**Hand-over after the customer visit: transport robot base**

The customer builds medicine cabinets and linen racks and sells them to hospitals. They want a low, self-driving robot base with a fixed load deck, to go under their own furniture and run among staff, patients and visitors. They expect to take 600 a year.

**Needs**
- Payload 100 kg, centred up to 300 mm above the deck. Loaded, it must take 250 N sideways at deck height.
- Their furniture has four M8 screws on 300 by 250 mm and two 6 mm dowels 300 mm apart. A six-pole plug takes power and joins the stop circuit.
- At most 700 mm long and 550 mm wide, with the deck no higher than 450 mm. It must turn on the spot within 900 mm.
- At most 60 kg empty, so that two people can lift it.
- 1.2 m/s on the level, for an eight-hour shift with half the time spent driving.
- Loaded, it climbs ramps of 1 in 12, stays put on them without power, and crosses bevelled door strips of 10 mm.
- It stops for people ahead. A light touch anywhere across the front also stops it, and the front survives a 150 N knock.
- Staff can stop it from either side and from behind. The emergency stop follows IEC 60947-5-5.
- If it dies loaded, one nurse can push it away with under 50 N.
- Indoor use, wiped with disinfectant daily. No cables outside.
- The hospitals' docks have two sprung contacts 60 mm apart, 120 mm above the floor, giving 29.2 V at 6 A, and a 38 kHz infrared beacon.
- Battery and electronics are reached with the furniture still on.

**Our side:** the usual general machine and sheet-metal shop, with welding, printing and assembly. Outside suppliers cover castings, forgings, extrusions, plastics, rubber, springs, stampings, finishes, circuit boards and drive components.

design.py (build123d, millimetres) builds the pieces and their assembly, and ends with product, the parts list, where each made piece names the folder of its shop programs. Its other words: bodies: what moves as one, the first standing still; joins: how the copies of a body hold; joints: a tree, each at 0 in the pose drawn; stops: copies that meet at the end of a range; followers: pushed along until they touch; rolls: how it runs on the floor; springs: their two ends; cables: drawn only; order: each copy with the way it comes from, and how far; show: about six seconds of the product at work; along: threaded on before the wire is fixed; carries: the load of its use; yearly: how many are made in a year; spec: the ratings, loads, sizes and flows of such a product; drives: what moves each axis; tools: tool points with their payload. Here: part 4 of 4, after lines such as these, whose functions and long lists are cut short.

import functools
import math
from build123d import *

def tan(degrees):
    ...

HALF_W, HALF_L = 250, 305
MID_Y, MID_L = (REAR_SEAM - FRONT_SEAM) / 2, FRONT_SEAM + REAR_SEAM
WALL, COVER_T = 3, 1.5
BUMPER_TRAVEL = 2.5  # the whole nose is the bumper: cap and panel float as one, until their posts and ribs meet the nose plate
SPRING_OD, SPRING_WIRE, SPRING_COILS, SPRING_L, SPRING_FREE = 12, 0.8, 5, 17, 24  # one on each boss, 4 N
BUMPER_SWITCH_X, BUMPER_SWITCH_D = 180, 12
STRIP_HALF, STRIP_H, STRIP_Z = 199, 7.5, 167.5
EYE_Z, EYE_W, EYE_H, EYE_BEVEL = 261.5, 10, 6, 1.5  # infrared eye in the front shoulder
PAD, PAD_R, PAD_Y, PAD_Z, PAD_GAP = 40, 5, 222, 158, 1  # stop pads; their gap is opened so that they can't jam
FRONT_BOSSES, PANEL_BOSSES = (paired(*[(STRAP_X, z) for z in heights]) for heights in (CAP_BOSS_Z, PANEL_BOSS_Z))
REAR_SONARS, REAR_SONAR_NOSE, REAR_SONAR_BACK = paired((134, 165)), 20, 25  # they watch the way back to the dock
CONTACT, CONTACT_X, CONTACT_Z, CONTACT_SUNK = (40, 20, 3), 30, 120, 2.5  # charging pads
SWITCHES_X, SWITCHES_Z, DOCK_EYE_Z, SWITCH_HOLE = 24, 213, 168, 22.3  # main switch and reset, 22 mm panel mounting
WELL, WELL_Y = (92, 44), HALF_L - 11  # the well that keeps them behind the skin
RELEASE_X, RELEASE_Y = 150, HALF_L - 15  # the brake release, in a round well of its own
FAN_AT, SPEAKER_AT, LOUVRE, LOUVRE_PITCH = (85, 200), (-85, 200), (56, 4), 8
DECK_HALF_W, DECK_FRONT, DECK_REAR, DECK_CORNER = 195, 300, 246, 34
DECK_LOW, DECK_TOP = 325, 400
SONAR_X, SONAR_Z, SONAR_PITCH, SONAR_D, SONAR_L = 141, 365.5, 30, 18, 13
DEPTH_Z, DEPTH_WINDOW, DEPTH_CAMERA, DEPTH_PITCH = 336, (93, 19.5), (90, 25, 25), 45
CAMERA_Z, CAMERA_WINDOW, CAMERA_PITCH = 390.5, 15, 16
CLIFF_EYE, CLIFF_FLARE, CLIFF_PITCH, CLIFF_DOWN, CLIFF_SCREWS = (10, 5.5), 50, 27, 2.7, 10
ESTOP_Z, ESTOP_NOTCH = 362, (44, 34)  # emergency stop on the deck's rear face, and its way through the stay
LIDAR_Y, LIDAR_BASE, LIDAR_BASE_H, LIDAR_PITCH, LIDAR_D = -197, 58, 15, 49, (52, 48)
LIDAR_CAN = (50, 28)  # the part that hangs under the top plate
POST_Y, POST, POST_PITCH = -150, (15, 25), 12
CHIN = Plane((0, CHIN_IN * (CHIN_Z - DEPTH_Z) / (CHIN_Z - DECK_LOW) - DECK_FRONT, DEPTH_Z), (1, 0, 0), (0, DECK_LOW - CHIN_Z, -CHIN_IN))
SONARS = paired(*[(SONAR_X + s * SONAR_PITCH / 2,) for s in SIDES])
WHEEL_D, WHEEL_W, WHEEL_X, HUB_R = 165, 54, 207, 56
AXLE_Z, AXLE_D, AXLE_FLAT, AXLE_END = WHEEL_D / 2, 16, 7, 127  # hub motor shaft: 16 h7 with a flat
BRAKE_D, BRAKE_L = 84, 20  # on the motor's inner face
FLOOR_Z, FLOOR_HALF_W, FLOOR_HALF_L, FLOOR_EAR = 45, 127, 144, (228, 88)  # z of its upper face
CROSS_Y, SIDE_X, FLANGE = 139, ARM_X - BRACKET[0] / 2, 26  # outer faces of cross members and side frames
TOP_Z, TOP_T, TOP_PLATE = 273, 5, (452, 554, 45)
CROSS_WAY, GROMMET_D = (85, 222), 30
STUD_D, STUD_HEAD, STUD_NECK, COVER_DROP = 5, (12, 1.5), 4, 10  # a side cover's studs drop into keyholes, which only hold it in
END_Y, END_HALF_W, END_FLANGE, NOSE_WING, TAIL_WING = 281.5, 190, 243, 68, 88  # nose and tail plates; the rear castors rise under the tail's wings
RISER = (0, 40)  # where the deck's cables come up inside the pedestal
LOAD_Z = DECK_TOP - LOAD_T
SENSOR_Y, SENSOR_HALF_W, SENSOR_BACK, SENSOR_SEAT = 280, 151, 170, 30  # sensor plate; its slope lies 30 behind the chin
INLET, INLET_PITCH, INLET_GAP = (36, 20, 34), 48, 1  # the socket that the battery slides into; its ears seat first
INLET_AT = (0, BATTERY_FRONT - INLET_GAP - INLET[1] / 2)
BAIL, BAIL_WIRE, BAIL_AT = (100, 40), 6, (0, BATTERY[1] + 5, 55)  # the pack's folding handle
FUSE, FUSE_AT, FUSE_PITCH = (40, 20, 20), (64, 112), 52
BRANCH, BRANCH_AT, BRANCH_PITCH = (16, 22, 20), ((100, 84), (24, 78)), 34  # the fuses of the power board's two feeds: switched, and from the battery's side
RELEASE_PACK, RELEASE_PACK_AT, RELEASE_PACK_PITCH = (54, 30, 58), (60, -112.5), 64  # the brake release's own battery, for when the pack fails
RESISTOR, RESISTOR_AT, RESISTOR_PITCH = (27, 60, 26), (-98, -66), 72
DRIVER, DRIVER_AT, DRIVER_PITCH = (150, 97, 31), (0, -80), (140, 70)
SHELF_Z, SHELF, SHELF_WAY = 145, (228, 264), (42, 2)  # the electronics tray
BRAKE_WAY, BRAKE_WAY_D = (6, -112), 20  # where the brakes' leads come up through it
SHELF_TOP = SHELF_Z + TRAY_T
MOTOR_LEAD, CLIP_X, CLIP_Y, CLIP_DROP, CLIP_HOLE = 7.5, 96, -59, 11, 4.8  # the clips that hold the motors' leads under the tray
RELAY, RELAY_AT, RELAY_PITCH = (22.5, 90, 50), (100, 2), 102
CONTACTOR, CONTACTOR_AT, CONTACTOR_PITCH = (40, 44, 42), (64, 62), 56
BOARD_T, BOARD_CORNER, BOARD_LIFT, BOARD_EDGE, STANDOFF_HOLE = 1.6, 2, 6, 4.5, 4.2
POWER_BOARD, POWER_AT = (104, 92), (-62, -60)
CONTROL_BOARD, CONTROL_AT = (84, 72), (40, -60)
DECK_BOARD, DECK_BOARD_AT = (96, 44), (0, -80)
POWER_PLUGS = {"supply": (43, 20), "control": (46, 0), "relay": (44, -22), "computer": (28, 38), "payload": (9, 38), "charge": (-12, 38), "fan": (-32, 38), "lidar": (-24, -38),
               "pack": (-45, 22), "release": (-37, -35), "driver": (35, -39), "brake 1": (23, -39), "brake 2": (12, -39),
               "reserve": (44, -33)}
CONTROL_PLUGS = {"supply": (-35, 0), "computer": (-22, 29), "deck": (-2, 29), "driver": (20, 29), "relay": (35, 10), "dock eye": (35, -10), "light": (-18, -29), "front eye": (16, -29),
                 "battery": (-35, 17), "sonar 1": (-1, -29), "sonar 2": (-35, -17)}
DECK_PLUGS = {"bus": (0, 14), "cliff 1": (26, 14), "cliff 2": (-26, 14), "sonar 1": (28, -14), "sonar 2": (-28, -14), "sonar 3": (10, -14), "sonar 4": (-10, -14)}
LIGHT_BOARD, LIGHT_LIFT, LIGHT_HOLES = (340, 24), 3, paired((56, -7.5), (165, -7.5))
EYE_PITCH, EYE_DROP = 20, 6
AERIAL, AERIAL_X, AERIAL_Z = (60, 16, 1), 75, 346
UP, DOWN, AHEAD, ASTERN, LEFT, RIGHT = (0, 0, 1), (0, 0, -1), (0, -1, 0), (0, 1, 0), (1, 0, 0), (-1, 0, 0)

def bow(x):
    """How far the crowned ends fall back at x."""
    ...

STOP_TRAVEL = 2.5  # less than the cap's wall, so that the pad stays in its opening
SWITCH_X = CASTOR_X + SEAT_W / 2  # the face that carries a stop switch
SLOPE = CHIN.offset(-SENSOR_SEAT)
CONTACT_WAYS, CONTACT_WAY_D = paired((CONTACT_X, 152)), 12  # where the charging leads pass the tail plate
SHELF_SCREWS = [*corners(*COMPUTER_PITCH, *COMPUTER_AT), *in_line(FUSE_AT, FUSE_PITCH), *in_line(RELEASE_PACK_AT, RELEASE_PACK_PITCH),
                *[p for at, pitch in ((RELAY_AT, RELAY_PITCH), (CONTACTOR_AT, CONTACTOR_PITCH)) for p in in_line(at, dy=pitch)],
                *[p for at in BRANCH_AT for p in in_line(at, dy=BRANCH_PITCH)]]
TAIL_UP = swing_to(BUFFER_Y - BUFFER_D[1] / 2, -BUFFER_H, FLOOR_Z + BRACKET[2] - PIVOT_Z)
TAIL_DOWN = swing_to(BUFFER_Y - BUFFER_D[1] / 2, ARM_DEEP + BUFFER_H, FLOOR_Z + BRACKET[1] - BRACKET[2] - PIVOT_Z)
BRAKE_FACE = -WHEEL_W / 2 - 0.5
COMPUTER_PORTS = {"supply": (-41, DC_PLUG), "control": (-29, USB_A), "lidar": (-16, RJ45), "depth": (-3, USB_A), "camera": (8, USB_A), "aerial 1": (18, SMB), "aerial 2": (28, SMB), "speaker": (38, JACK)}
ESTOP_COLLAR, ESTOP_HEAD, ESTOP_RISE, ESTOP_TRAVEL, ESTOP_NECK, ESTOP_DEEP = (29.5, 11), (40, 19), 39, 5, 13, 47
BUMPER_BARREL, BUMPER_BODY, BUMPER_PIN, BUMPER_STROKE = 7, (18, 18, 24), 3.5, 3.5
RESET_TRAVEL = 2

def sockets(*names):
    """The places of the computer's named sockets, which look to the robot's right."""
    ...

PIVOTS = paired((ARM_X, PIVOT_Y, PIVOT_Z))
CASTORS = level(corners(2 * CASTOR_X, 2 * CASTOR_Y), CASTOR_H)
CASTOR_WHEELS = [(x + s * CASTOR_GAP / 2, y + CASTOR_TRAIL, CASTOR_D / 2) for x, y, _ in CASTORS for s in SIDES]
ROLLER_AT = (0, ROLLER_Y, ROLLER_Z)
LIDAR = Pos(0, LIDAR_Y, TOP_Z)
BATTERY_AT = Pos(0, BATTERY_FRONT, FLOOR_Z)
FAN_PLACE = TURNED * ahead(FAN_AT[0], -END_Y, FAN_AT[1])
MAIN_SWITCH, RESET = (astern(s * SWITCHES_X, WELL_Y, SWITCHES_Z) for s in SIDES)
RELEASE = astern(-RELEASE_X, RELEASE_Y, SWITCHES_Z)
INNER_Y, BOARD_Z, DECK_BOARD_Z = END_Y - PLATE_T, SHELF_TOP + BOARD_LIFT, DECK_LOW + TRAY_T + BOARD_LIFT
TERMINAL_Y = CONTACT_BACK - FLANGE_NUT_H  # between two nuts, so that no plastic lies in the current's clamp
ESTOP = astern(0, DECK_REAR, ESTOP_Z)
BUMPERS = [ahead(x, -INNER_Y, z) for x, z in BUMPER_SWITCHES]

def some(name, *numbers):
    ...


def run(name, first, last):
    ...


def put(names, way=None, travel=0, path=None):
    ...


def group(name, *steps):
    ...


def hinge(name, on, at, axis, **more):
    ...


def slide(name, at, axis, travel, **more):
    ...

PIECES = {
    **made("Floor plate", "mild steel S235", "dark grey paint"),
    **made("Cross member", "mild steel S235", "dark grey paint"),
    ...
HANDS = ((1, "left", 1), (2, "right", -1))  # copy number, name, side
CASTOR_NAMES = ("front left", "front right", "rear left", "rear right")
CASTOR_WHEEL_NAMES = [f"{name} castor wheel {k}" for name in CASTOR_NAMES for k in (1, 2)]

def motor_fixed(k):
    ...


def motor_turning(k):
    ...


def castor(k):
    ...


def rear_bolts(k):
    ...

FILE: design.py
def rear_nuts(k):
    return some("Castor nut", 2 * k + 7, 2 * k + 8, 2 * k + 11, 2 * k + 12)


BODIES = {
    "frame": ["Floor plate-1"],
    **{f"{hand} arm": [f"Swing arm-{k}", f"Axle cap-{k}", f"Castor pad-{k}", f"Castor plate-{k + 2}", *some("Buffer", k, k + 2), *run("Pivot bush", 2 * k - 1, 2 * k),
                       *run("Axle cap screw", 4 * k - 3, 4 * k), *rear_bolts(k), *rear_nuts(k), *motor_fixed(k)] for k, hand, _ in HANDS},
    **{f"{hand} wheel": motor_turning(k) for k, hand, _ in HANDS},
    **{f"{name} castor": [f"Castor body-{k}"] for k, name in enumerate(CASTOR_NAMES, 1)},
    **{name: [f"Castor wheel-{k}"] for k, name in enumerate(CASTOR_WHEEL_NAMES, 1)},
    **{f"{hand} stop": [f"Stop plunger-{k}", f"Stop pad-{k}"] for k, hand, _ in HANDS},
    "roller": ["Roller-1"],
    "bumper": ["Front panel-1", "Front cap-1", "Diffuser-1", *some("Bumper strap", 1, 2), *run("Front panel screw", 1, 4), *run("Front cap screw", 1, 4)],
    **{f"{hand} bumper switch": [f"Bumper plunger-{k}"] for k, hand, _ in HANDS},
    "emergency stop": ["Emergency stop head-1"],
    "bail": ["Battery bail-1"],
    "lidar": ["Lidar head-1"],
    "fan": ["Fan rotor-1"],
    "main switch": ["Main switch knob-1"],
    "brake release": ["Brake release knob-1"],
    "reset": ["Reset key-1"],
}
JOINTS = [
    *[hinge(f"{hand} arm", "frame", PIVOTS[k - 1], LEFT, range=[TAIL_DOWN, TAIL_UP]) for k, hand, _ in HANDS],
    *[hinge(f"{hand} wheel", f"{hand} arm", (s * WHEEL_X, 0, AXLE_Z), LEFT) for _, hand, s in HANDS],
    *[hinge(f"{name} castor", on, at, UP) for name, on, at in zip(CASTOR_NAMES, ("frame", "frame", "left arm", "right arm"), CASTORS)],
    *[hinge(name, name[:-8], at, LEFT) for name, at in zip(CASTOR_WHEEL_NAMES, CASTOR_WHEELS)],
    *[slide(f"{hand} stop", (s * SWITCH_X, PAD_Y, PAD_Z), (-s, 0, 0), STOP_TRAVEL, holds_by=[f"Stop switch-{k}", f"Stop plunger-{k}"]) for k, hand, s in HANDS],  # a spring inside returns each
    slide("emergency stop", ESTOP.position, AHEAD, ESTOP_TRAVEL, holds_by=["Emergency stop-1", "Emergency stop head-1"]),
    slide("bumper", (0, -END_Y, STRIP_Z), ASTERN, BUMPER_TRAVEL),
    *[slide(f"{hand} bumper switch", BUMPERS[k - 1].position, ASTERN, BUMPER_STROKE) for k, hand, _ in HANDS],
    hinge("bail", "frame", BATTERY_AT.position + BAIL_AT, LEFT, slack=True),
    hinge("roller", "frame", ROLLER_AT, LEFT),
    hinge("lidar", "frame", LIDAR.position, UP),
    hinge("fan", "frame", FAN_PLACE.position, ASTERN),
    hinge("main switch", "frame", MAIN_SWITCH.position, ASTERN, range=[0, 90], holds_by=["Main switch-1", "Main switch knob-1"]),
    hinge("brake release", "frame", RELEASE.position, ASTERN, range=[0, 90], holds_by=["Brake release switch-1", "Brake release knob-1"]),
    slide("reset", RESET.position, AHEAD, RESET_TRAVEL, holds_by=["Reset button-1", "Reset key-1"]),  # it keeps no setting: a spring inside returns it
]
SIDE_FRAMES, END_PLATES, DECK_BRACKETS = ["Left side frame-1", "Right side frame-1"], ["Nose plate-1", "Tail plate-1"], ["Sensor plate-1", "Deck stay-1"]
COMPUTER_PLUGS = [*run("USB plug", 1, 3), "Network plug-1", "Supply plug-1", *some("Aerial plug", 1, 2), "Speaker plug-1"]
TOP_TAPES = [*some("Side seal", 1, 2), "End seal-1", "Nose dam-1"]
END_NUTS = [some("End plate nut", 1, 2, 3, 4, 9, 10), some("End plate nut", 5, 6, 7, 8, 11, 12)]
JOINS = [
    *[[name, "Floor plate-1", "weld"] for name in SIDE_FRAMES + [copy for name in ("Cross member", "Battery guide", "Roller rib", "Roller lug") for copy in some(name, 1, 2)]],  # MIG fillet welds
    *[[lug, rib, "weld"] for lug in some("Roller lug", 1, 2) for rib in some("Roller rib", 1, 2)],
    *[[side, cross, "weld"] for side in SIDE_FRAMES for cross in some("Cross member", 1, 2)],
    *[[f"{name}-{k}", cross, "weld"] for name, cross in (("Castor seat", "Cross member-1"), ("Stop bracket", "Cross member-2")) for k in (1, 2)],
    *[[f"Pivot bracket-{k}", plate, "weld"] for k in (1, 2) for plate in ("Floor plate-1", SIDE_FRAMES[k - 1], "Cross member-2")],
    *[["Column tube-1", flange, "weld"] for flange in some("Column flange", 1, 2)],
    *[[f"Weld stud-{k}", f"Side cover-{(k + 3) // 4}", "weld"] for k in range(1, 9)],  # capacitor discharge, before the paint
    *[[f"Cover bracket-{k}", f"Side cover-{2 - k % 2}", "weld"] for k in range(1, 5)],  # spot welds, dressed before the paint
    *[[f"Cover nut-{k}", f"Cover bracket-{k}", "press"] for k in range(1, 5)],
    *[[name, "Electronics tray-1", "press"] for name in run("Tray nut", 1, len(SHELF_SCREWS))],
    *[[name, "Top plate-1", "glue"] for name in TOP_TAPES],
    ["Load plate seal-1", "Load plate-1", "glue"],
    *[[f"Pivot bush-{k}", f"Swing arm-{(k + 1) // 2}", "press"] for k in range(1, 5)],
    *[[f"Circlip-{k}", f"Pivot pin-{(k + 1) // 2}", "snap"] for k in range(1, 5)],
    *[[f"Board standoff-{k}", "Electronics tray-1" if k <= 8 else "Deck tray-1", "press"] for k in range(1, 13)],
    *[[name, "Nose plate-1", "press"] for name in run("Light standoff", 1, 4)],
    *[[name, "Floor plate-1", "press"] for name in run("Floor stud", 1, 8)],
    *[[f"Castor stud-{k}", f"Castor seat-{(k + 3) // 4}", "press"] for k in range(1, 9)],
    *[[f"Cross member nut-{k}", f"Cross member-{(k + 3) // 4}", "press"] for k in range(1, 9)],
    *[[f"Deck bracket nut-{k}", DECK_BRACKETS[k > 4], "press"] for k in range(1, 9)],
    *[[name, plate, "press"] for nuts, plate in zip(END_NUTS, END_PLATES) for name in nuts],
    *[[name, "Tail plate-1", "press"] for name in run("Tail plate nut", 1, 8) + run("Speaker nut", 1, 4) + some("Battery nut", 1, 2)],
    *[[f"Roof pad-{k}", DECK_BRACKETS[k > 3], "glue"] for k in range(1, 7)],
    *[[name, "Electronics tray-1", "snap"] for name in some("Cable clip", 1, 2)],
    *[[name, "Deck tray-1", "press"] for name in run("Deck stud", 1, 4)],
    *[[f"Contact stud-{k}", f"Charging contact-{k}", "press"] for k in (1, 2)],
    *[[f"Stop pad-{k}", f"Stop plunger-{k}", "press"] for k in (1, 2)],
    *[[f"Sonar-{k}", f"Sonar sleeve-{2 - k % 2}", "press"] for k in range(1, 5)],
    *[[name, "Deck front cap-1", "glue"] for name in ("Depth window-1", "Camera window-1")],
    *[[name, "Deck front cap-1", "press"] for name in some("Sonar sleeve", 1, 2)],
    *[[name, "Deck rear cap-1", "glue"] for name in some("Aerial", 1, 2)],
    *[[name, "Computer-1", "press"] for name in COMPUTER_PLUGS],  # the sockets' springs and latches are left undrawn
    ["Diffuser-1", "Front panel-1", "glue"],
    *[[name, sheet, "snap"] for name, sheet in (("Tray grommet-1", "Electronics tray-1"), ("Brake grommet-1", "Electronics tray-1"), ("Tray grommet-2", "Deck tray-1"), ("Top plate grommet-1", "Top plate-1"))],
    *[[name, "Tail plate-1", "snap"] for name in some("Tail grommet", 1, 2)],
    *[[f"Frame grommet-{k}", f"Cross member-{(k + 1) // 2}", "snap"] for k in range(1, 5)],
]
INTO_CHIN = list(-CHIN.z_dir)


def drive_unit(k, hand, s):
    """The steps that build one rocker, slide it into its bracket from the rear, and fit its motor."""
    out, back = (s, 0, 0), (-s, 0, 0)
    return [
        group(f"{hand} rocker",
              put(f"Swing arm-{k}"), put(f"Pivot bush-{2 * k - 1}", LEFT, 15), put(f"Pivot bush-{2 * k}", RIGHT, 15), put(f"Buffer-{k}", DOWN, 30), put(f"Buffer-{k + 2}", UP, 30),
              put(f"Castor pad-{k}", DOWN, 60), put(castor(k + 2), DOWN, 100), put(rear_nuts(k)[:2], back, 45), put(rear_nuts(k)[2:], out, 45), put(rear_bolts(k), UP, 45)),
        put(f"@{hand} rocker", ASTERN, 320),
        put(f"Pivot pin-{k}", out, 130), put(f"Circlip-{2 * k - 1}", LEFT, 20), put(f"Circlip-{2 * k}", RIGHT, 20),
        put(motor_fixed(k) + motor_turning(k), out, 130), put(f"Axle cap-{k}", DOWN, 80), put(run("Axle cap screw", 4 * k - 3, 4 * k), DOWN, 90),
        put([f"Stop switch-{k}", f"Stop plunger-{k}"], out, 80),
        put(f"Panel nut-{k}", path=[[back[0] * 45, 0, 0], [0, 60, 0]]),
    ]


def side_cover(k, hand, s):
    """The steps that hang a side cover in its keyholes."""
    return [
        *[group(f"cover bracket {n}", put(f"Cover bracket-{n}"), put(f"Cover nut-{n}", UP, 50)) for n in (k, k + 2)],
        group(f"{hand} cover", put(f"Side cover-{k}"), put([*run("Weld stud", 4 * k - 3, 4 * k), f"@cover bracket {k}", f"@cover bracket {k + 2}"], (-s, 0, 0), 45)),
        put(f"@{hand} cover", path=[[0, 0, COVER_DROP], [s * 60, 0, 0]]),
        put(some("Cover screw", k, k + 2), DOWN, 50),
    ]


# Clinch nuts and studs go into the frame's pieces before welding, and are masked for the powder, like the faces between the roller's lugs.
# The pivot brackets are reamed in line after welding.
# Screws in metal threads go in with medium thread locker; those of the axle caps take 5 N m.
ORDER = [
    put("Floor plate-1"),
    put(run("Floor stud", 1, 8), DOWN, 15),
    put(some("Battery guide", 1, 2) + some("Roller rib", 1, 2), UP, 30),
    *[group(f"cross member {k}", put(f"Cross member-{k}"), put(run("Cross member nut", 4 * k - 3, 4 * k), DOWN, 230)) for k in (1, 2)],
    put(["@cross member 1", "@cross member 2"], UP, 30),
    put(SIDE_FRAMES, UP, 240),
    *[put(f"Pivot bracket-{k}", (s, 0, 0), 130) for k, _, s in HANDS],
    *[group(f"castor seat {k}", put(f"Castor seat-{k}"), put(run("Castor stud", 4 * k - 3, 4 * k), UP, 120)) for k in (1, 2)],
    put(["@castor seat 1", "@castor seat 2"], AHEAD, 150),
    put(some("Stop bracket", 1, 2), ASTERN, 150),
    put(some("Roller lug", 1, 2), DOWN, 45),
    put(["Roller-1", "Roller sleeve-1"], DOWN, 60),
    put("Roller bolt-1", path=[[51, 0, 0], [0, 0, -30]]),
    put("Roller nut-1", path=[[-15, 0, 0], [0, 0, -30]]),
    *[put(castor(k), DOWN, 100) for k in (1, 2)],
    *[put(some("Castor nut", *range(k, 9, 2)), path=[[0, 0, -8.5], [s * 45, 0, 0]]) for k, _, s in HANDS],
    *[step for hand in HANDS for step in drive_unit(*hand)],
    put(some("Frame grommet", 1, 2), AHEAD, 40),
    put(some("Frame grommet", 3, 4), ASTERN, 40),
    put(["Servo driver-1", "Battery socket-1", *some("Socket contact", 1, 2), *some("Socket data contact", 1, 2), "Brake resistor-1"], UP, 230),
    put(run("Floor unit nut", 1, 8), UP, 230),
    put(run("Tray pillar", 1, 4), UP, 230),
    put(run("Tray pillar screw", 1, 4), DOWN, 50),
    group("electronics",
          put("Electronics tray-1"), put(run("Board standoff", 1, 8) + run("Tray nut", 1, len(SHELF_SCREWS)) + some("Cable clip", 1, 2), DOWN, 15), put(["Tray grommet-1", "Brake grommet-1"], UP, 20),
          put(["Computer-1", "Safety relay-1", "Contactor-1", "Main fuse-1", *some("Branch fuse", 1, 2), "Release battery-1", "Power board-1", "Control board-1"], UP, 60),
          put(run("Tray unit screw", 1, len(SHELF_SCREWS)) + run("Board screw", 1, 8), UP, 60)),
    put("@electronics", UP, 130),
    put(run("Tray pillar screw", 5, 8), UP, 130),
    group("column", put("Column flange-1"), put("Column tube-1", UP, 20), put("Column flange-2", UP, 20)),
    group("top",
          put("Top plate-1"), put("Top plate grommet-1", UP, 20), put(["@column", "Post-1"], UP, 20),
          put(run("Column washer", 1, 4), DOWN, 10), put(run("Column foot screw", 1, 4) + some("Post screw", 1, 2), DOWN, 25),
          put("Pedestal cover-1", UP, 125), put(run("Pedestal screw", 1, 3), DOWN, 25),
          put(["Lidar base-1", "Lidar window-1", "Lidar head-1"], UP, 160), put(run("Lidar screw", 1, 4), UP, 130)),
    put("@top", UP, 60),
    put(run("Top plate screw", 1, 8) + TOP_TAPES, UP, 140),
    group("light panel", put("Front panel-1"), put(["Diffuser-1", *run("Bumper spring", 1, 4)], ASTERN, 90)),
    group("nose",
          put("Nose plate-1"), put(END_NUTS[0][:4], DOWN, 10), put(END_NUTS[0][4:], UP, 10), put(run("Light standoff", 1, 4), ASTERN, 50), put(["Light board-1", "Infrared eye-1"], AHEAD, 20),
          put(run("Light board screw", 1, 4), AHEAD, 25), put(some("Eye screw", 1, 2), ASTERN, 50),
          put(some("Bumper switch", 1, 2) + some("Bumper plunger", 1, 2), ASTERN, 60), put(some("Bumper switch nut", 1, 2), AHEAD, 25),
          put("Front cap-1", AHEAD, 120), put("@light panel", AHEAD, 90),
          put(some("Bumper strap", 1, 2), ASTERN, 100), put(run("Front panel screw", 1, 4) + run("Front cap screw", 1, 4), ASTERN, 100)),
    put("@nose", AHEAD, 120),
    group("rear cap",
          put("Rear cap-1"), put(["Main switch-1", "Main switch knob-1"], ASTERN, 55), put(["Reset button-1", "Reset key-1"], ASTERN, 55),
          put(["Brake release switch-1", "Brake release knob-1"], ASTERN, 65), put(some("Panel nut", 3, 4, 6), AHEAD, 140)),
    group("tail",
          put("Tail plate-1"), put(END_NUTS[1][:4], DOWN, 10), put(END_NUTS[1][4:], UP, 10), put(run("Speaker nut", 1, 4), ASTERN, 10),
          put(run("Tail plate nut", 1, 8) + some("Battery nut", 1, 2) + some("Tail grommet", 1, 2), AHEAD, 50), put(["Fan frame-1", "Fan rotor-1"], ASTERN, 20), put("Infrared eye-2", ASTERN, 20), put(run("Fan screw", 1, 4), ASTERN, 25),
          put("Speaker-1", AHEAD, 50), put(run("Speaker screw", 1, 4) + some("Eye screw", 3, 4), AHEAD, 50),
          put(some("Rear sonar", 1, 2), ASTERN, 45), put(some("Rear sonar nut", 1, 2), AHEAD, 50),
          put("@rear cap", ASTERN, 140), put(run("Rear cap screw", 1, 8), AHEAD, 120)),
    put("@tail", ASTERN, 140),
    put(run("End plate screw", 1, 8), UP, 140),
    put(run("Foot screw", 1, 4), DOWN, 50),
    *[put(f"Stop pad-{k}", (s, 0, 0), 25) for k, _, s in HANDS],
    group("sensors",
          put("Sensor plate-1"), put(run("Deck bracket nut", 1, 4), DOWN, 50),
          put(["Depth camera-1", *some("Cliff sensor", 1, 2)], CHIN.z_dir, 30), put("Camera-1", AHEAD, 30),
          put(run("Slope sensor screw", 1, 6), path=[[v * 8 for v in INTO_CHIN], [0, 110, 0]]), put(some("Camera screw", 1, 2), ASTERN, 120)),
    group("deck nose",
          put("Deck front cap-1"), put(["Depth window-1", "Camera window-1"], AHEAD, 30), put(some("Sonar sleeve", 1, 2), ASTERN, 110), put(run("Sonar", 1, 4), AHEAD, 25),
          put("@sensors", ASTERN, 110), put(run("Deck front screw", 1, 4), ASTERN, 125), put(run("Roof pad", 1, 3), ASTERN, 45)),
    group("stay", put("Deck stay-1"), put(run("Deck bracket nut", 5, 8), DOWN, 40), put(run("Roof pad", 4, 6), UP, 10)),
    group("deck tail",
          put("Deck rear cap-1"), put(["Emergency stop-1", "Emergency stop head-1"], ASTERN, 20), put("Panel nut-5", AHEAD, 80), put(["Emergency stop contacts-1", *some("Aerial", 1, 2)], AHEAD, 80),
          put("@stay", AHEAD, 80), put(run("Deck rear screw", 1, 4), AHEAD, 95)),
    group("load plate", put("Load plate-1"), {**put("Load plate seal-1"), "in_place": "wound"}, put(run("Blanking screw", 1, 4), UP, 15)),
    group("payload socket", put(["Payload socket-1", "Payload cap-1"]), put("Payload socket seal-1", UP, 15)),
    group("deck",
          put("Deck tray-1"), put(run("Deck stud", 1, 4) + run("Board standoff", 9, 12), DOWN, 15), put("Tray grommet-2", UP, 80),
          put(run("Deck pillar", 1, 4) + ["Deck board-1"], UP, 80), put(run("Board screw", 9, 12), UP, 80),
          put("@load plate", UP, 20), put(run("Deck pillar screw", 1, 4), UP, 25), put("@payload socket", path=[[0, 0, -12], [0, 170, 0]]),
          put("@deck nose", AHEAD, 110), put("@deck tail", ASTERN, 40), put(run("Load plate screw", 1, 8) + some("Payload socket screw", 1, 2), UP, 20)),
    put("@deck", UP, 80),  # its leads go down the pedestal ahead of it, and are plugged in through the side frames' windows
    put(run("Column head screw", 1, 4) + some("Post screw", 3, 4), UP, 25),
    put(COMPUTER_PLUGS, RIGHT, 20),
    *[step for hand in HANDS for step in side_cover(*hand)],
    group("battery",  # the pack is bought complete, and these steps are its own maker's
          put(["Battery case-1", "Battery bail-1", "Battery outlet-1", *some("Battery contact", 1, 2)]), put("Battery cells-1", UP, 90),
          put("Battery protection board-1", UP, 90), put("Battery lid-1", UP, 10), put(run("Battery lid screw", 1, 4), UP, 15)),
    put("@battery", ASTERN, 300),
    put(some("Battery screw", 1, 2), ASTERN, 40),
    *[group(f"contact {k}", put(f"Charging contact-{k}"), put(f"Contact stud-{k}", ASTERN, 20)) for k in (1, 2)],
    group("hatch", put("Battery hatch-1"), put(["@contact 1", "@contact 2"], ASTERN, 20),
          put(some("Contact nut", 1, 2), AHEAD, 25), put(some("Ring terminal", 1, 2), AHEAD, 25), put(some("Contact nut", 3, 4), AHEAD, 25)),
    put("@hatch", ASTERN, 40),
    put(run("Hatch screw", 1, 4), ASTERN, 40),
]


# ================================================================ cables
RED, BLACK, GREY, BLUE, YELLOW = (f"{colour} rubber" for colour in ("red", "black", "grey", "blue", "yellow"))
BEND, PLUG_H = 3.3, 5  # bend radius, in diameters; a lead leaves its plug so far above the board
PLUG_ROOM = 50  # in front of the computer's sockets, for a plug and the bend of its lead


def lead(d, finish, *points, arm=None, riding=2):
    """A cable along the points, its corners rounded; its first `riding` marks move with the body `arm`."""
    points = [Vector(p) for p in points]
    ways = [(b - a).normalized() for a, b in zip(points, points[1:])]
    marks = [(points[0], ways[0])]
    for corner, a, b in zip(points[1:], ways, ways[1:]):
        cut = BEND * d * tan(a.get_angle(b) / 2)
        marks += [(corner - a * cut, a), (corner + b * cut, b)]
    marks.append((points[-1], ways[-1]))
    return {"d": d, "finish": finish, "through": [[arm if arm and k < riding else "frame", list(p), list(way)] for k, (p, way) in enumerate(marks)]}


def rise(x, y, low, high):
    return [(x, y, low), (x, y, high)]


def plugs(places, at, board_z):
    """Gives the two points by which a lead rises from the named plug to a height."""
    return lambda name, z: rise(at[0] + places[name][0], at[1] + places[name][1], board_z + BOARD_T + PLUG_H, z)


power, control, deck = plugs(POWER_PLUGS, POWER_AT, BOARD_Z), plugs(CONTROL_PLUGS, CONTROL_AT, BOARD_Z), plugs(DECK_PLUGS, DECK_BOARD_AT, DECK_BOARD_Z)


def port(name, z):
    """Out of a plug on the computer, up outside the side frame, and back in through its window at height z."""
    _, (_, grip) = COMPUTER_PORTS[name]
    x, y, low = sockets(name)[0].position
    return [(x - grip[-1], y, low), *rise(x - PLUG_ROOM, y, low, z), (x, y, z)]


def relay(x, end, z, tier=0):
    """From a terminal at one end of the relay, on its lower or upper tier."""
    return rise(RELAY_AT[0] + x, RELAY_AT[1] + end * (RELAY[1] / 2 - 4 - 10 * tier), SHELF_TOP + RELAY[2] - 10 * (1 - tier), z)


def contactor(x, end, z):
    return rise(CONTACTOR_AT[0] + x, CONTACTOR_AT[1] + end * 12, SHELF_TOP + CONTACTOR[2] + 5, z)


def driver(x, z):
    return rise(x, DRIVER_AT[1] + DRIVER[1] / 2 - 6, FLOOR_Z + 19, z)


def socket(x, z):
    return rise(x, INLET_AT[1], FLOOR_Z + INLET[2], z)


def fuse(x, z):
    return rise(FUSE_AT[0] + x, FUSE_AT[1], SHELF_TOP + FUSE[2], z)


def branch(k, y, z):
    return rise(BRANCH_AT[k][0], BRANCH_AT[k][1] + y, SHELF_TOP + BRANCH[2], z)


def lane(centre, k, r=7.5):
    """One of six places in a grommet; None is its middle."""
    return centre if k is None else (centre[0] + r * math.cos(k * math.pi / 3), centre[1] + r * math.sin(k * math.pi / 3))


def through_frame(side, end, k):
    x, z = lane((side * CROSS_WAY[0], CROSS_WAY[1]), k)
    return [(x, end * (CROSS_Y + step), z) for step in (-26, 26)]


def through_tray(k, low, high):
    return rise(*lane(SHELF_WAY, k), low, high)


def through_riser(k, low, high):
    return rise(*lane(RISER, k), low, high)


def from_wall(x, y, z, length):
    """The two points by which a lead comes to a unit at an end of the robot."""
    return [(x, y - math.copysign(length, y), z), (x, y, z)]


def beside_slope(x, out):
    """The two points by which a lead comes sideways to a sensor on the slope."""
    return [tuple(SLOPE.from_local_coords((x + step, -CLIFF_DOWN, 10))) for step in (out, 0)]


def to_contact(s):
    """A bight over the battery, which lets the hatch be laid aside, then through the tail plate and down to a pad."""
    x, way = s * CONTACT_X, CONTACT_WAYS[0][1]
    return [(-72 + 4 * s, 186, way - 4 * s), (70, 204, way - 4 * s), (x, END_Y - 40, way), *rise(x, TERMINAL_Y - 2.5, CONTACT_Z + 18, way)[::-1]]


def to_motor(s):
    """Out of the axle, up in a free loop, forward through its clip, and round to the driver."""
    z = SHELF_Z - CLIP_DROP
    return [(s * AXLE_END, 0, AXLE_Z), *rise(s * CLIP_X, 0, AXLE_Z, z), (s * CLIP_X, -90, z), (s * 44, -90, z), *driver(s * 44, z)[::-1]]


def to_power_board(name, k, low, high):
    """Up through the tray's small grommet, and over to the named plug."""
    return [*rise(*lane(BRAKE_WAY, k, 3.5), low, high), *power(name, high)[::-1]]


def to_brake(k, s):
    """Forward out of the brake's rim, in through the side frame's lower window, and up to the power board."""
    x, z = s * (WHEEL_X + BRAKE_FACE - BRAKE_L + 6), AXLE_Z + BRAKE_D / 4
    return [(x, -BRAKE_D / 2 * math.cos(math.pi / 6), z), (x, -68, z), (s * 80, -68, z), *to_power_board(f"brake {k}", 4.5 + s, z, 204 - 8 * k)]


def to_release(x):
    """The two points by which a lead comes to the back of the brake release, x beside its axis."""
    return from_wall(x - RELEASE_X, RELEASE_Y - 46, SWITCHES_Z, 30)


def to_estop(s):
    """From beside the column to the back of the emergency stop."""
    return [(s * 76, 70, ESTOP_Z), (s * 76, 170, ESTOP_Z), *from_wall(s * 14, DECK_REAR - ESTOP_DEEP, ESTOP_Z, 26)]


LIDAR_PLUG_Z = TOP_Z - LIDAR_CAN[1] - 5
CABLES = [
    lead(5, RED, *socket(-12, 112), *through_tray(2, 112, 204), *fuse(-13.5, 204)[::-1]),
    lead(5, RED, *fuse(13.5, CROSS_WAY[1]), through_frame(1, 1, 3)[1], *from_wall(SWITCHES_X - 5, WELL_Y - 46, SWITCHES_Z, 36)),
    lead(5, RED, *contactor(0, -1, 228), *through_frame(1, 1, 2), *from_wall(SWITCHES_X + 5, WELL_Y - 46, SWITCHES_Z, 26)),
    lead(5, RED, *driver(-8, 108), *through_tray(0, 108, 214), *contactor(0, 1, 214)[::-1]),
    lead(5, BLACK, *socket(12, 98), *driver(2, 98)[::-1]),
    lead(5, RED, *contactor(4, -1, 211), *branch(0, -6, 211)[::-1]),
    lead(3, RED, *branch(0, 6, 202), (80, 84, 204), (80, 28, 204), *power("supply", 208)[::-1]),
    lead(5, RED, *fuse(8, 188), *branch(1, 6, 188)[::-1]),
    lead(3, RED, *branch(1, -6, 196), (-100, 4, 196), *power("pack", 196)[::-1]),
    lead(3, BLACK, *socket(0, 128), *through_tray(3, 128, 180), *[(x, y - 4, z) for x, y, z in power("supply", 180)[::-1]]),
    *[lead(3, colour, *[(x + 2 * s, y, z) for x, y, z in power("charge", 204 + 2 * s)], *through_frame(-1, 1, k), *to_contact(s)) for s, colour, k in ((1, RED, 5), (-1, BLACK, 4))],
    *[lead(MOTOR_LEAD, BLACK, *to_motor(s), arm=f"{hand} arm") for _, hand, s in HANDS],
    *[lead(4, BLACK, *to_brake(k, s), arm=f"{hand} arm", riding=3) for k, hand, s in HANDS],
    lead(4, BLACK, *driver(56, 92), *to_power_board("driver", 1.5, 92, 180)),
    lead(3, RED, *power("release", 226), (-80, 60, 226), *through_frame(-1, 1, None), (-85, 186, 226), *to_release(4)),
    lead(3, YELLOW, *relay(7, 1, 240, 1), *through_frame(1, 1, None), (85, 200, 240), (-110, 200, 244), *to_release(-4)),
    lead(4, BLACK, *driver(-31, 92), (-31, -86, 92), *rise(RESISTOR_AT[0], -86, FLOOR_Z + RESISTOR[2], 92)[::-1]),
    lead(4, BLACK, *power("computer", 201), *port("supply", 201)[::-1]),
    lead(3, BLACK, *power("control", 178), *control("supply", 178)[::-1]),
    lead(3, RED, *[(RELEASE_PACK_AT[0] - RELEASE_PACK[0] / 2 - out, -101, 172) for out in (0, 13)], *power("reserve", 172)[::-1]),
    lead(3, GREY, *socket(-6, 120), *through_tray(1, 120, 193), *control("battery", 193)[::-1]),
    lead(3, BLACK, *power("relay", 204), *relay(-7, -1, 204)[::-1]),
    lead(4, BLACK, *power("lidar", 205), *through_frame(-1, -1, 5), *rise(-8, LIDAR_Y, LIDAR_PLUG_Z, 216)[::-1]),
    lead(3, BLACK, *power("fan", 222), *through_frame(-1, 1, 3), *from_wall(-FAN_AT[0], END_Y, FAN_AT[1], 40)),
    lead(5, BLACK, *power("payload", 240), *through_riser(4, 240, LOAD_Z - 16)),
    lead(4, GREY, *control("computer", 213), *port("control", 213)[::-1]),
    lead(4, GREY, *control("driver", 186), *through_tray(5, 126, 186)[::-1], *driver(12, 126)[::-1]),
    lead(4, GREY, *control("deck", 244), *through_riser(5, 244, 356), *deck("bus", 356)[::-1]),
    lead(3, GREY, *control("relay", 210), *relay(0, -1, 210)[::-1]),
    lead(3, GREY, *control("light", 222), *through_frame(-1, -1, 3), *from_wall(0, 5 - END_Y - LIGHT_LIFT, STRIP_Z, 40)),
    lead(3, GREY, *control("front eye", 228), *through_frame(1, -1, 1), *from_wall(0, -END_Y, EYE_Z - EYE_DROP, 26)),
    lead(3, GREY, *control("dock eye", 226), *through_frame(-1, 1, 0), *from_wall(0, END_Y, DOCK_EYE_Z - EYE_DROP, 30)),
    *[lead(4, YELLOW, *relay(7 * s, 1, z), *through_frame(s, 1, k), *rise(s * 148, PAD_Y, PAD_Z, 205)[::-1], (s * (SWITCH_X - 42), PAD_Y, PAD_Z)) for s, z, k in ((1, 222, 0), (-1, 221, 1))],
    lead(3, YELLOW, *relay(0, 1, 212), (78, 84, 219), *through_frame(1, 1, 4), (20, 186, 200), *from_wall(-SWITCHES_X, WELL_Y - 36, SWITCHES_Z, 40)),
    lead(4, YELLOW, *relay(7, -1, 204), (114, 4, 204), (114, 60, 204), *rise(CONTACTOR_AT[0] + 16, CONTACTOR_AT[1], SHELF_TOP + CONTACTOR[2], 204)[::-1]),
    lead(4, YELLOW, *relay(0, -1, 212, 1), *through_tray(4, 100, 212)[::-1], *driver(31, 100)[::-1]),
    *[lead(4, YELLOW, *relay(7 * s, -1, z, 1), *through_frame(s, -1, k), *from_wall(s * BUMPER_SWITCH_X, BUMPER_BODY[2] - INNER_Y, STRIP_Z, 30)) for s, z, k in ((1, 222, 0), (-1, 234, 2))],
    lead(4, YELLOW, *relay(0, 1, 234, 1), *rise(*RISER, 234, ESTOP_Z - 4), *to_estop(1)),
    lead(4, YELLOW, *rise(RISER[0] - 4, RISER[1] + 7, LOAD_Z - 16, ESTOP_Z), *to_estop(-1)),
    *[lead(3, GREY, *control(f"sonar {k}", 231), *through_frame(s, 1, k), *from_wall(x, END_Y - REAR_SONAR_BACK, z, 30)) for (k, _, s), (x, z) in zip(HANDS, REAR_SONARS)],
    lead(5, BLUE, *port("lidar", 232), (-80, 20, 232), (-76, -70, 218), *through_frame(-1, -1, 4), *rise(0, LIDAR_Y, LIDAR_PLUG_Z, 200)[::-1]),
    lead(4, YELLOW, *relay(-7, 1, 228, 1), (76, -40, 228), *through_frame(1, -1, 3), *rise(8, LIDAR_Y, LIDAR_PLUG_Z, 216)[::-1]),

    lead(4, BLUE, *port("depth", 236), (-20, 58, 238), *through_riser(0, 246, 368), (60, -225, 376), *beside_slope(DEPTH_CAMERA[0] / 2 - 0.3, 20)),
    lead(3, BLUE, *port("camera", 241), *through_riser(3, 244, 364), (-24, POST_Y, 372), *from_wall(-54, -SENSOR_Y - 4, 371, 40), (-CAMERA_PITCH / 2 - 4, -SENSOR_Y - 4, 380)),
    *[lead(2, BLACK, *port(f"aerial {k}", 234), (-10 * k, 80, 244), *through_riser(k, 256, AERIAL_Z), (s * AERIAL_X, 60, AERIAL_Z), (s * AERIAL_X, DECK_REAR - WALL - AERIAL[2], AERIAL_Z)) for k, _, s in HANDS],
    lead(3, GREY, *port("speaker", 196), (60, 96, 194), *through_frame(1, 1, 5), *from_wall(-SPEAKER_AT[0], INNER_Y - 18, SPEAKER_AT[1], 30)),
    *[lead(2.5, GREY, *deck(f"sonar {k}", 358), (x, -200, 358), *from_wall(x, bow(x) + SONAR_L - DECK_FRONT, SONAR_Z, 50)) for k, (x,) in enumerate(SONARS, 1)],
    *[lead(2.5, GREY, *deck(f"cliff {k}", 350), *beside_slope(s * (SONAR_X - CLIFF_PITCH / 2 - 6), -s * 16)) for k, _, s in HANDS],
]

SWIVELS = [f"{name} castor" for name in CASTOR_NAMES]
product = {
    "name": "Hospital transport robot base",
    "yearly": 600,
    "pieces": PIECES,
    "bodies": BODIES,
    "joins": JOINS,
    "joints": JOINTS,
    "stops": [
        *[{"joint": f"{hand} arm", "at": at, "between": [f"Buffer-{n}", f"Pivot bracket-{k}"]} for k, hand, _ in HANDS for at, n in ((TAIL_UP, k), (TAIL_DOWN, k + 2))],
        {"joint": "bumper", "at": 0, "between": ["Bumper strap-1", "Nose plate-1"]},
        {"joint": "bumper", "at": BUMPER_TRAVEL, "between": ["Front panel-1", "Nose plate-1"]},
    ],
    "springs": [{"copy": f"Bumper spring-{k}", "from": ["frame", [x, -END_Y, z]], "to": ["bumper", [x, -END_Y - SPRING_L, z]]} for k, (x, z) in enumerate(PANEL_BOSSES, 1)],
    "followers": [{"joint": f"{hand} bumper switch", "between": [f"Bumper plunger-{k}", "Diffuser-1"], "toward": -1} for k, hand, _ in HANDS],
    "drives": [
        *[{"joint": f"{hand} wheel", "by": [f"Motor stator-{k}", f"Motor rotor-{k}"], "rated": 8, "peak": 15, "speed": 1200, "brake": True} for k, hand, _ in HANDS],
        {"joint": "lidar", "by": ["Lidar base-1", "Lidar head-1"], "rated": 0.004, "peak": 0.01, "speed": 5400},
        {"joint": "fan", "by": ["Fan frame-1", "Fan rotor-1"], "rated": 0.001, "peak": 0.002, "speed": 25200},
    ],
    "rolls": {"along": list(AHEAD),
              "wheels": [[f"{hand} wheel", f"Tyre-{k}"] for k, hand, _ in HANDS] + [[name, f"Castor wheel-{k}"] for k, name in enumerate(CASTOR_WHEEL_NAMES, 1)]},
    "tools": [{"on": "Load plate-1", "at": [0, MID_Y, DECK_TOP], "payload_kg": 100}],
    "carries": [{"on": ["Load plate-1"], "newtons": 1000}],
    # Rails; the battery's 25.6 V runs from 20 V, flat, to 29.2 V on the dock, and all that hangs on it is rated for that
    #   25.6 V, 40 A: battery, socket, main fuse, main switch, contactor, servo driver; 6 mm2, for two motors at 18 A peak. The pack bears 60 A for seconds.
    #   25.6 V, 8 A: from the contactor's input, in 6 mm2 as far as the first 10 A branch fuse, then in 1.5 mm2 to the power board.
    #   25.6 V, 6 A, ahead of the main switch: from the main fuse, likewise through the second branch fuse, for charging and the brake release alone.
    #     The pads feed it at 29.2 V, 6 A through a fuse and an ideal diode. Switched off on the dock, the robot charges and all else is dead.
    #   25.6 V, fused on the power board: converters 3 A, payload socket 5 A, safety relay and contactor coil 1 A.
    #   12 V, 3 A, first converter: computer 1.7 A, lidar 0.2 A, fan 0.15 A.
    #   5 V, 1 A, second converter: control board (3.3 V by its regulator), deck board, sonars, cliff sensors, infrared eyes, light strip 0.4 A.
    #   Each voltage has its own family of plugs: JST VH for 25.6 V, JST XA for the brakes, Micro-Fit for 12 V, JST XH for 5 V, JST PH for signals alone.
    #     The VH plugs all differ in their number of poles; the safety relay's feed alone has a MicroClasp.
    # Loads and inputs
    #   Each hub motor: one cable with three phases of 1.5 mm2, Hall sensors and encoder, through its axle to its channel of the driver.
    #     The driver takes its orders from the control board by CAN, and brakes electrically; above 31 V its chopper feeds the brake resistor.
    #     It limits the speed to 1.2 m/s, to 0.5 m/s on ramps and to 0.1 m/s in reverse,
    #     and each motor's torque to 12 N m, or to 10 N m when stopping from reverse.
    #   Each brake: its own lead to the power board, where diodes feed it from a brake output of the driver or from the brake release;
    #     0.5 A to lift and 0.25 A to hold. Without current it holds 8 N m; the laden robot asks 5 N m on a ramp of 1 in 12.
    #   Brake release, in the tail: lifts both brakes past main switch, contactor and driver, through its own 2 A fuse, and opens the stop
    #     circuit; 30 N then push the laden robot. The battery's reserve lifts them for over two hours, and so does any 24 V supply on the pads.
    #     If the pack fails, the release battery lifts them for over half an hour. The power board charges it from the second feed,
    #     through a resistor, and diodes there keep its current for the release alone.
    #   Stop circuit (yellow), two channels in series: emergency stop, payload socket or its plug, both stop pads, brake release, both bumper switches.
    #     The safety relay latches, and at once opens the driver's quick-stop input. After 0.5 s it opens both safe-torque-off inputs
    #     and drops the contactor, so the brakes fall in while the computer stays on. The reset button closes it again, if the contactor's
    #     mirror contact shows it open.
    #   Protective field (yellow): the lidar's two switching outputs stop the robot in the same way, by the relay's second input, which closes
    #     again when the field has been clear for 2 s. The driver's speed outputs choose the field: 1.5 m ahead of the nose up to 1.2 m/s,
    #     0.6 m up to 0.5 m/s, 0.25 m up to 0.2 m/s. On the level each covers 0.15 s of response, the relay's delay, a stop on the brakes alone,
    #     and 0.1 m. Only under 0.05 m/s is there no field: the robot then stops within the bumper's travel.
    #   Lidar (Ethernet), depth camera and camera (USB), aerials and loudspeaker: the computer. Fan: the power board.
    #   Front sonars (RS-485) and cliff sensors: the deck board, and from it one cable down the pedestal to the control board.
    #   Rear sonars (RS-485), infrared eyes, the battery's gauge (CAN), and the voltages of both batteries and the charging pads: inputs of the control board.
    #   Light strip: its MOSFET. Control board to computer: USB.
    # The plugs on the boards, and the ties that bundle the leads on both sides of each grommet, are left undrawn
    # Eight hours: 42 W for the electrics with their converters' losses, and for half the time 55 W for driving laden and holding the brakes off,
    #   take 556 Wh. The robot shuts down with a tenth of its 768 Wh in reserve, which leaves 135 Wh for the payload socket.
    "cables": CABLES,
    "order": ORDER,
    "show": [
        {"light": True, "move": {"lidar": 720}, "seconds": 1, "steady": True},
        {"move": {"roll": 700, "lidar": 2160}, "seconds": 2},
        {"move": {"bumper": BUMPER_TRAVEL, "lidar": 2520}, "seconds": 0.5},
        {"move": {"bumper": 0, "lidar": 2880}, "seconds": 0.5},
        {"move": {**{name: 180 for name in SWIVELS}, "lidar": 3240}, "seconds": 0.7},
        {"move": {"roll": 0, "lidar": 4320}, "seconds": 2},
    ],
    "spec": {"size": [2 * HALF_W, 2 * HALF_L, DECK_TOP], "grams": 45000, "volts": 25.6, "watts": 360, "run_hours": 8,
             "loads": [{"on": "Load plate-1", "newtons": 250, "way": list(LEFT), "at": [0, MID_Y, DECK_TOP]},  # the payload's side load, leaning and turning
                       {"on": "Roller-1", "newtons": 800, "way": list(UP)},  # a threshold, at full load
                       {"on": "Front panel-1", "newtons": 150, "way": list(ASTERN), "at": [0, -HALF_L, 200]}]},  # a knock
}
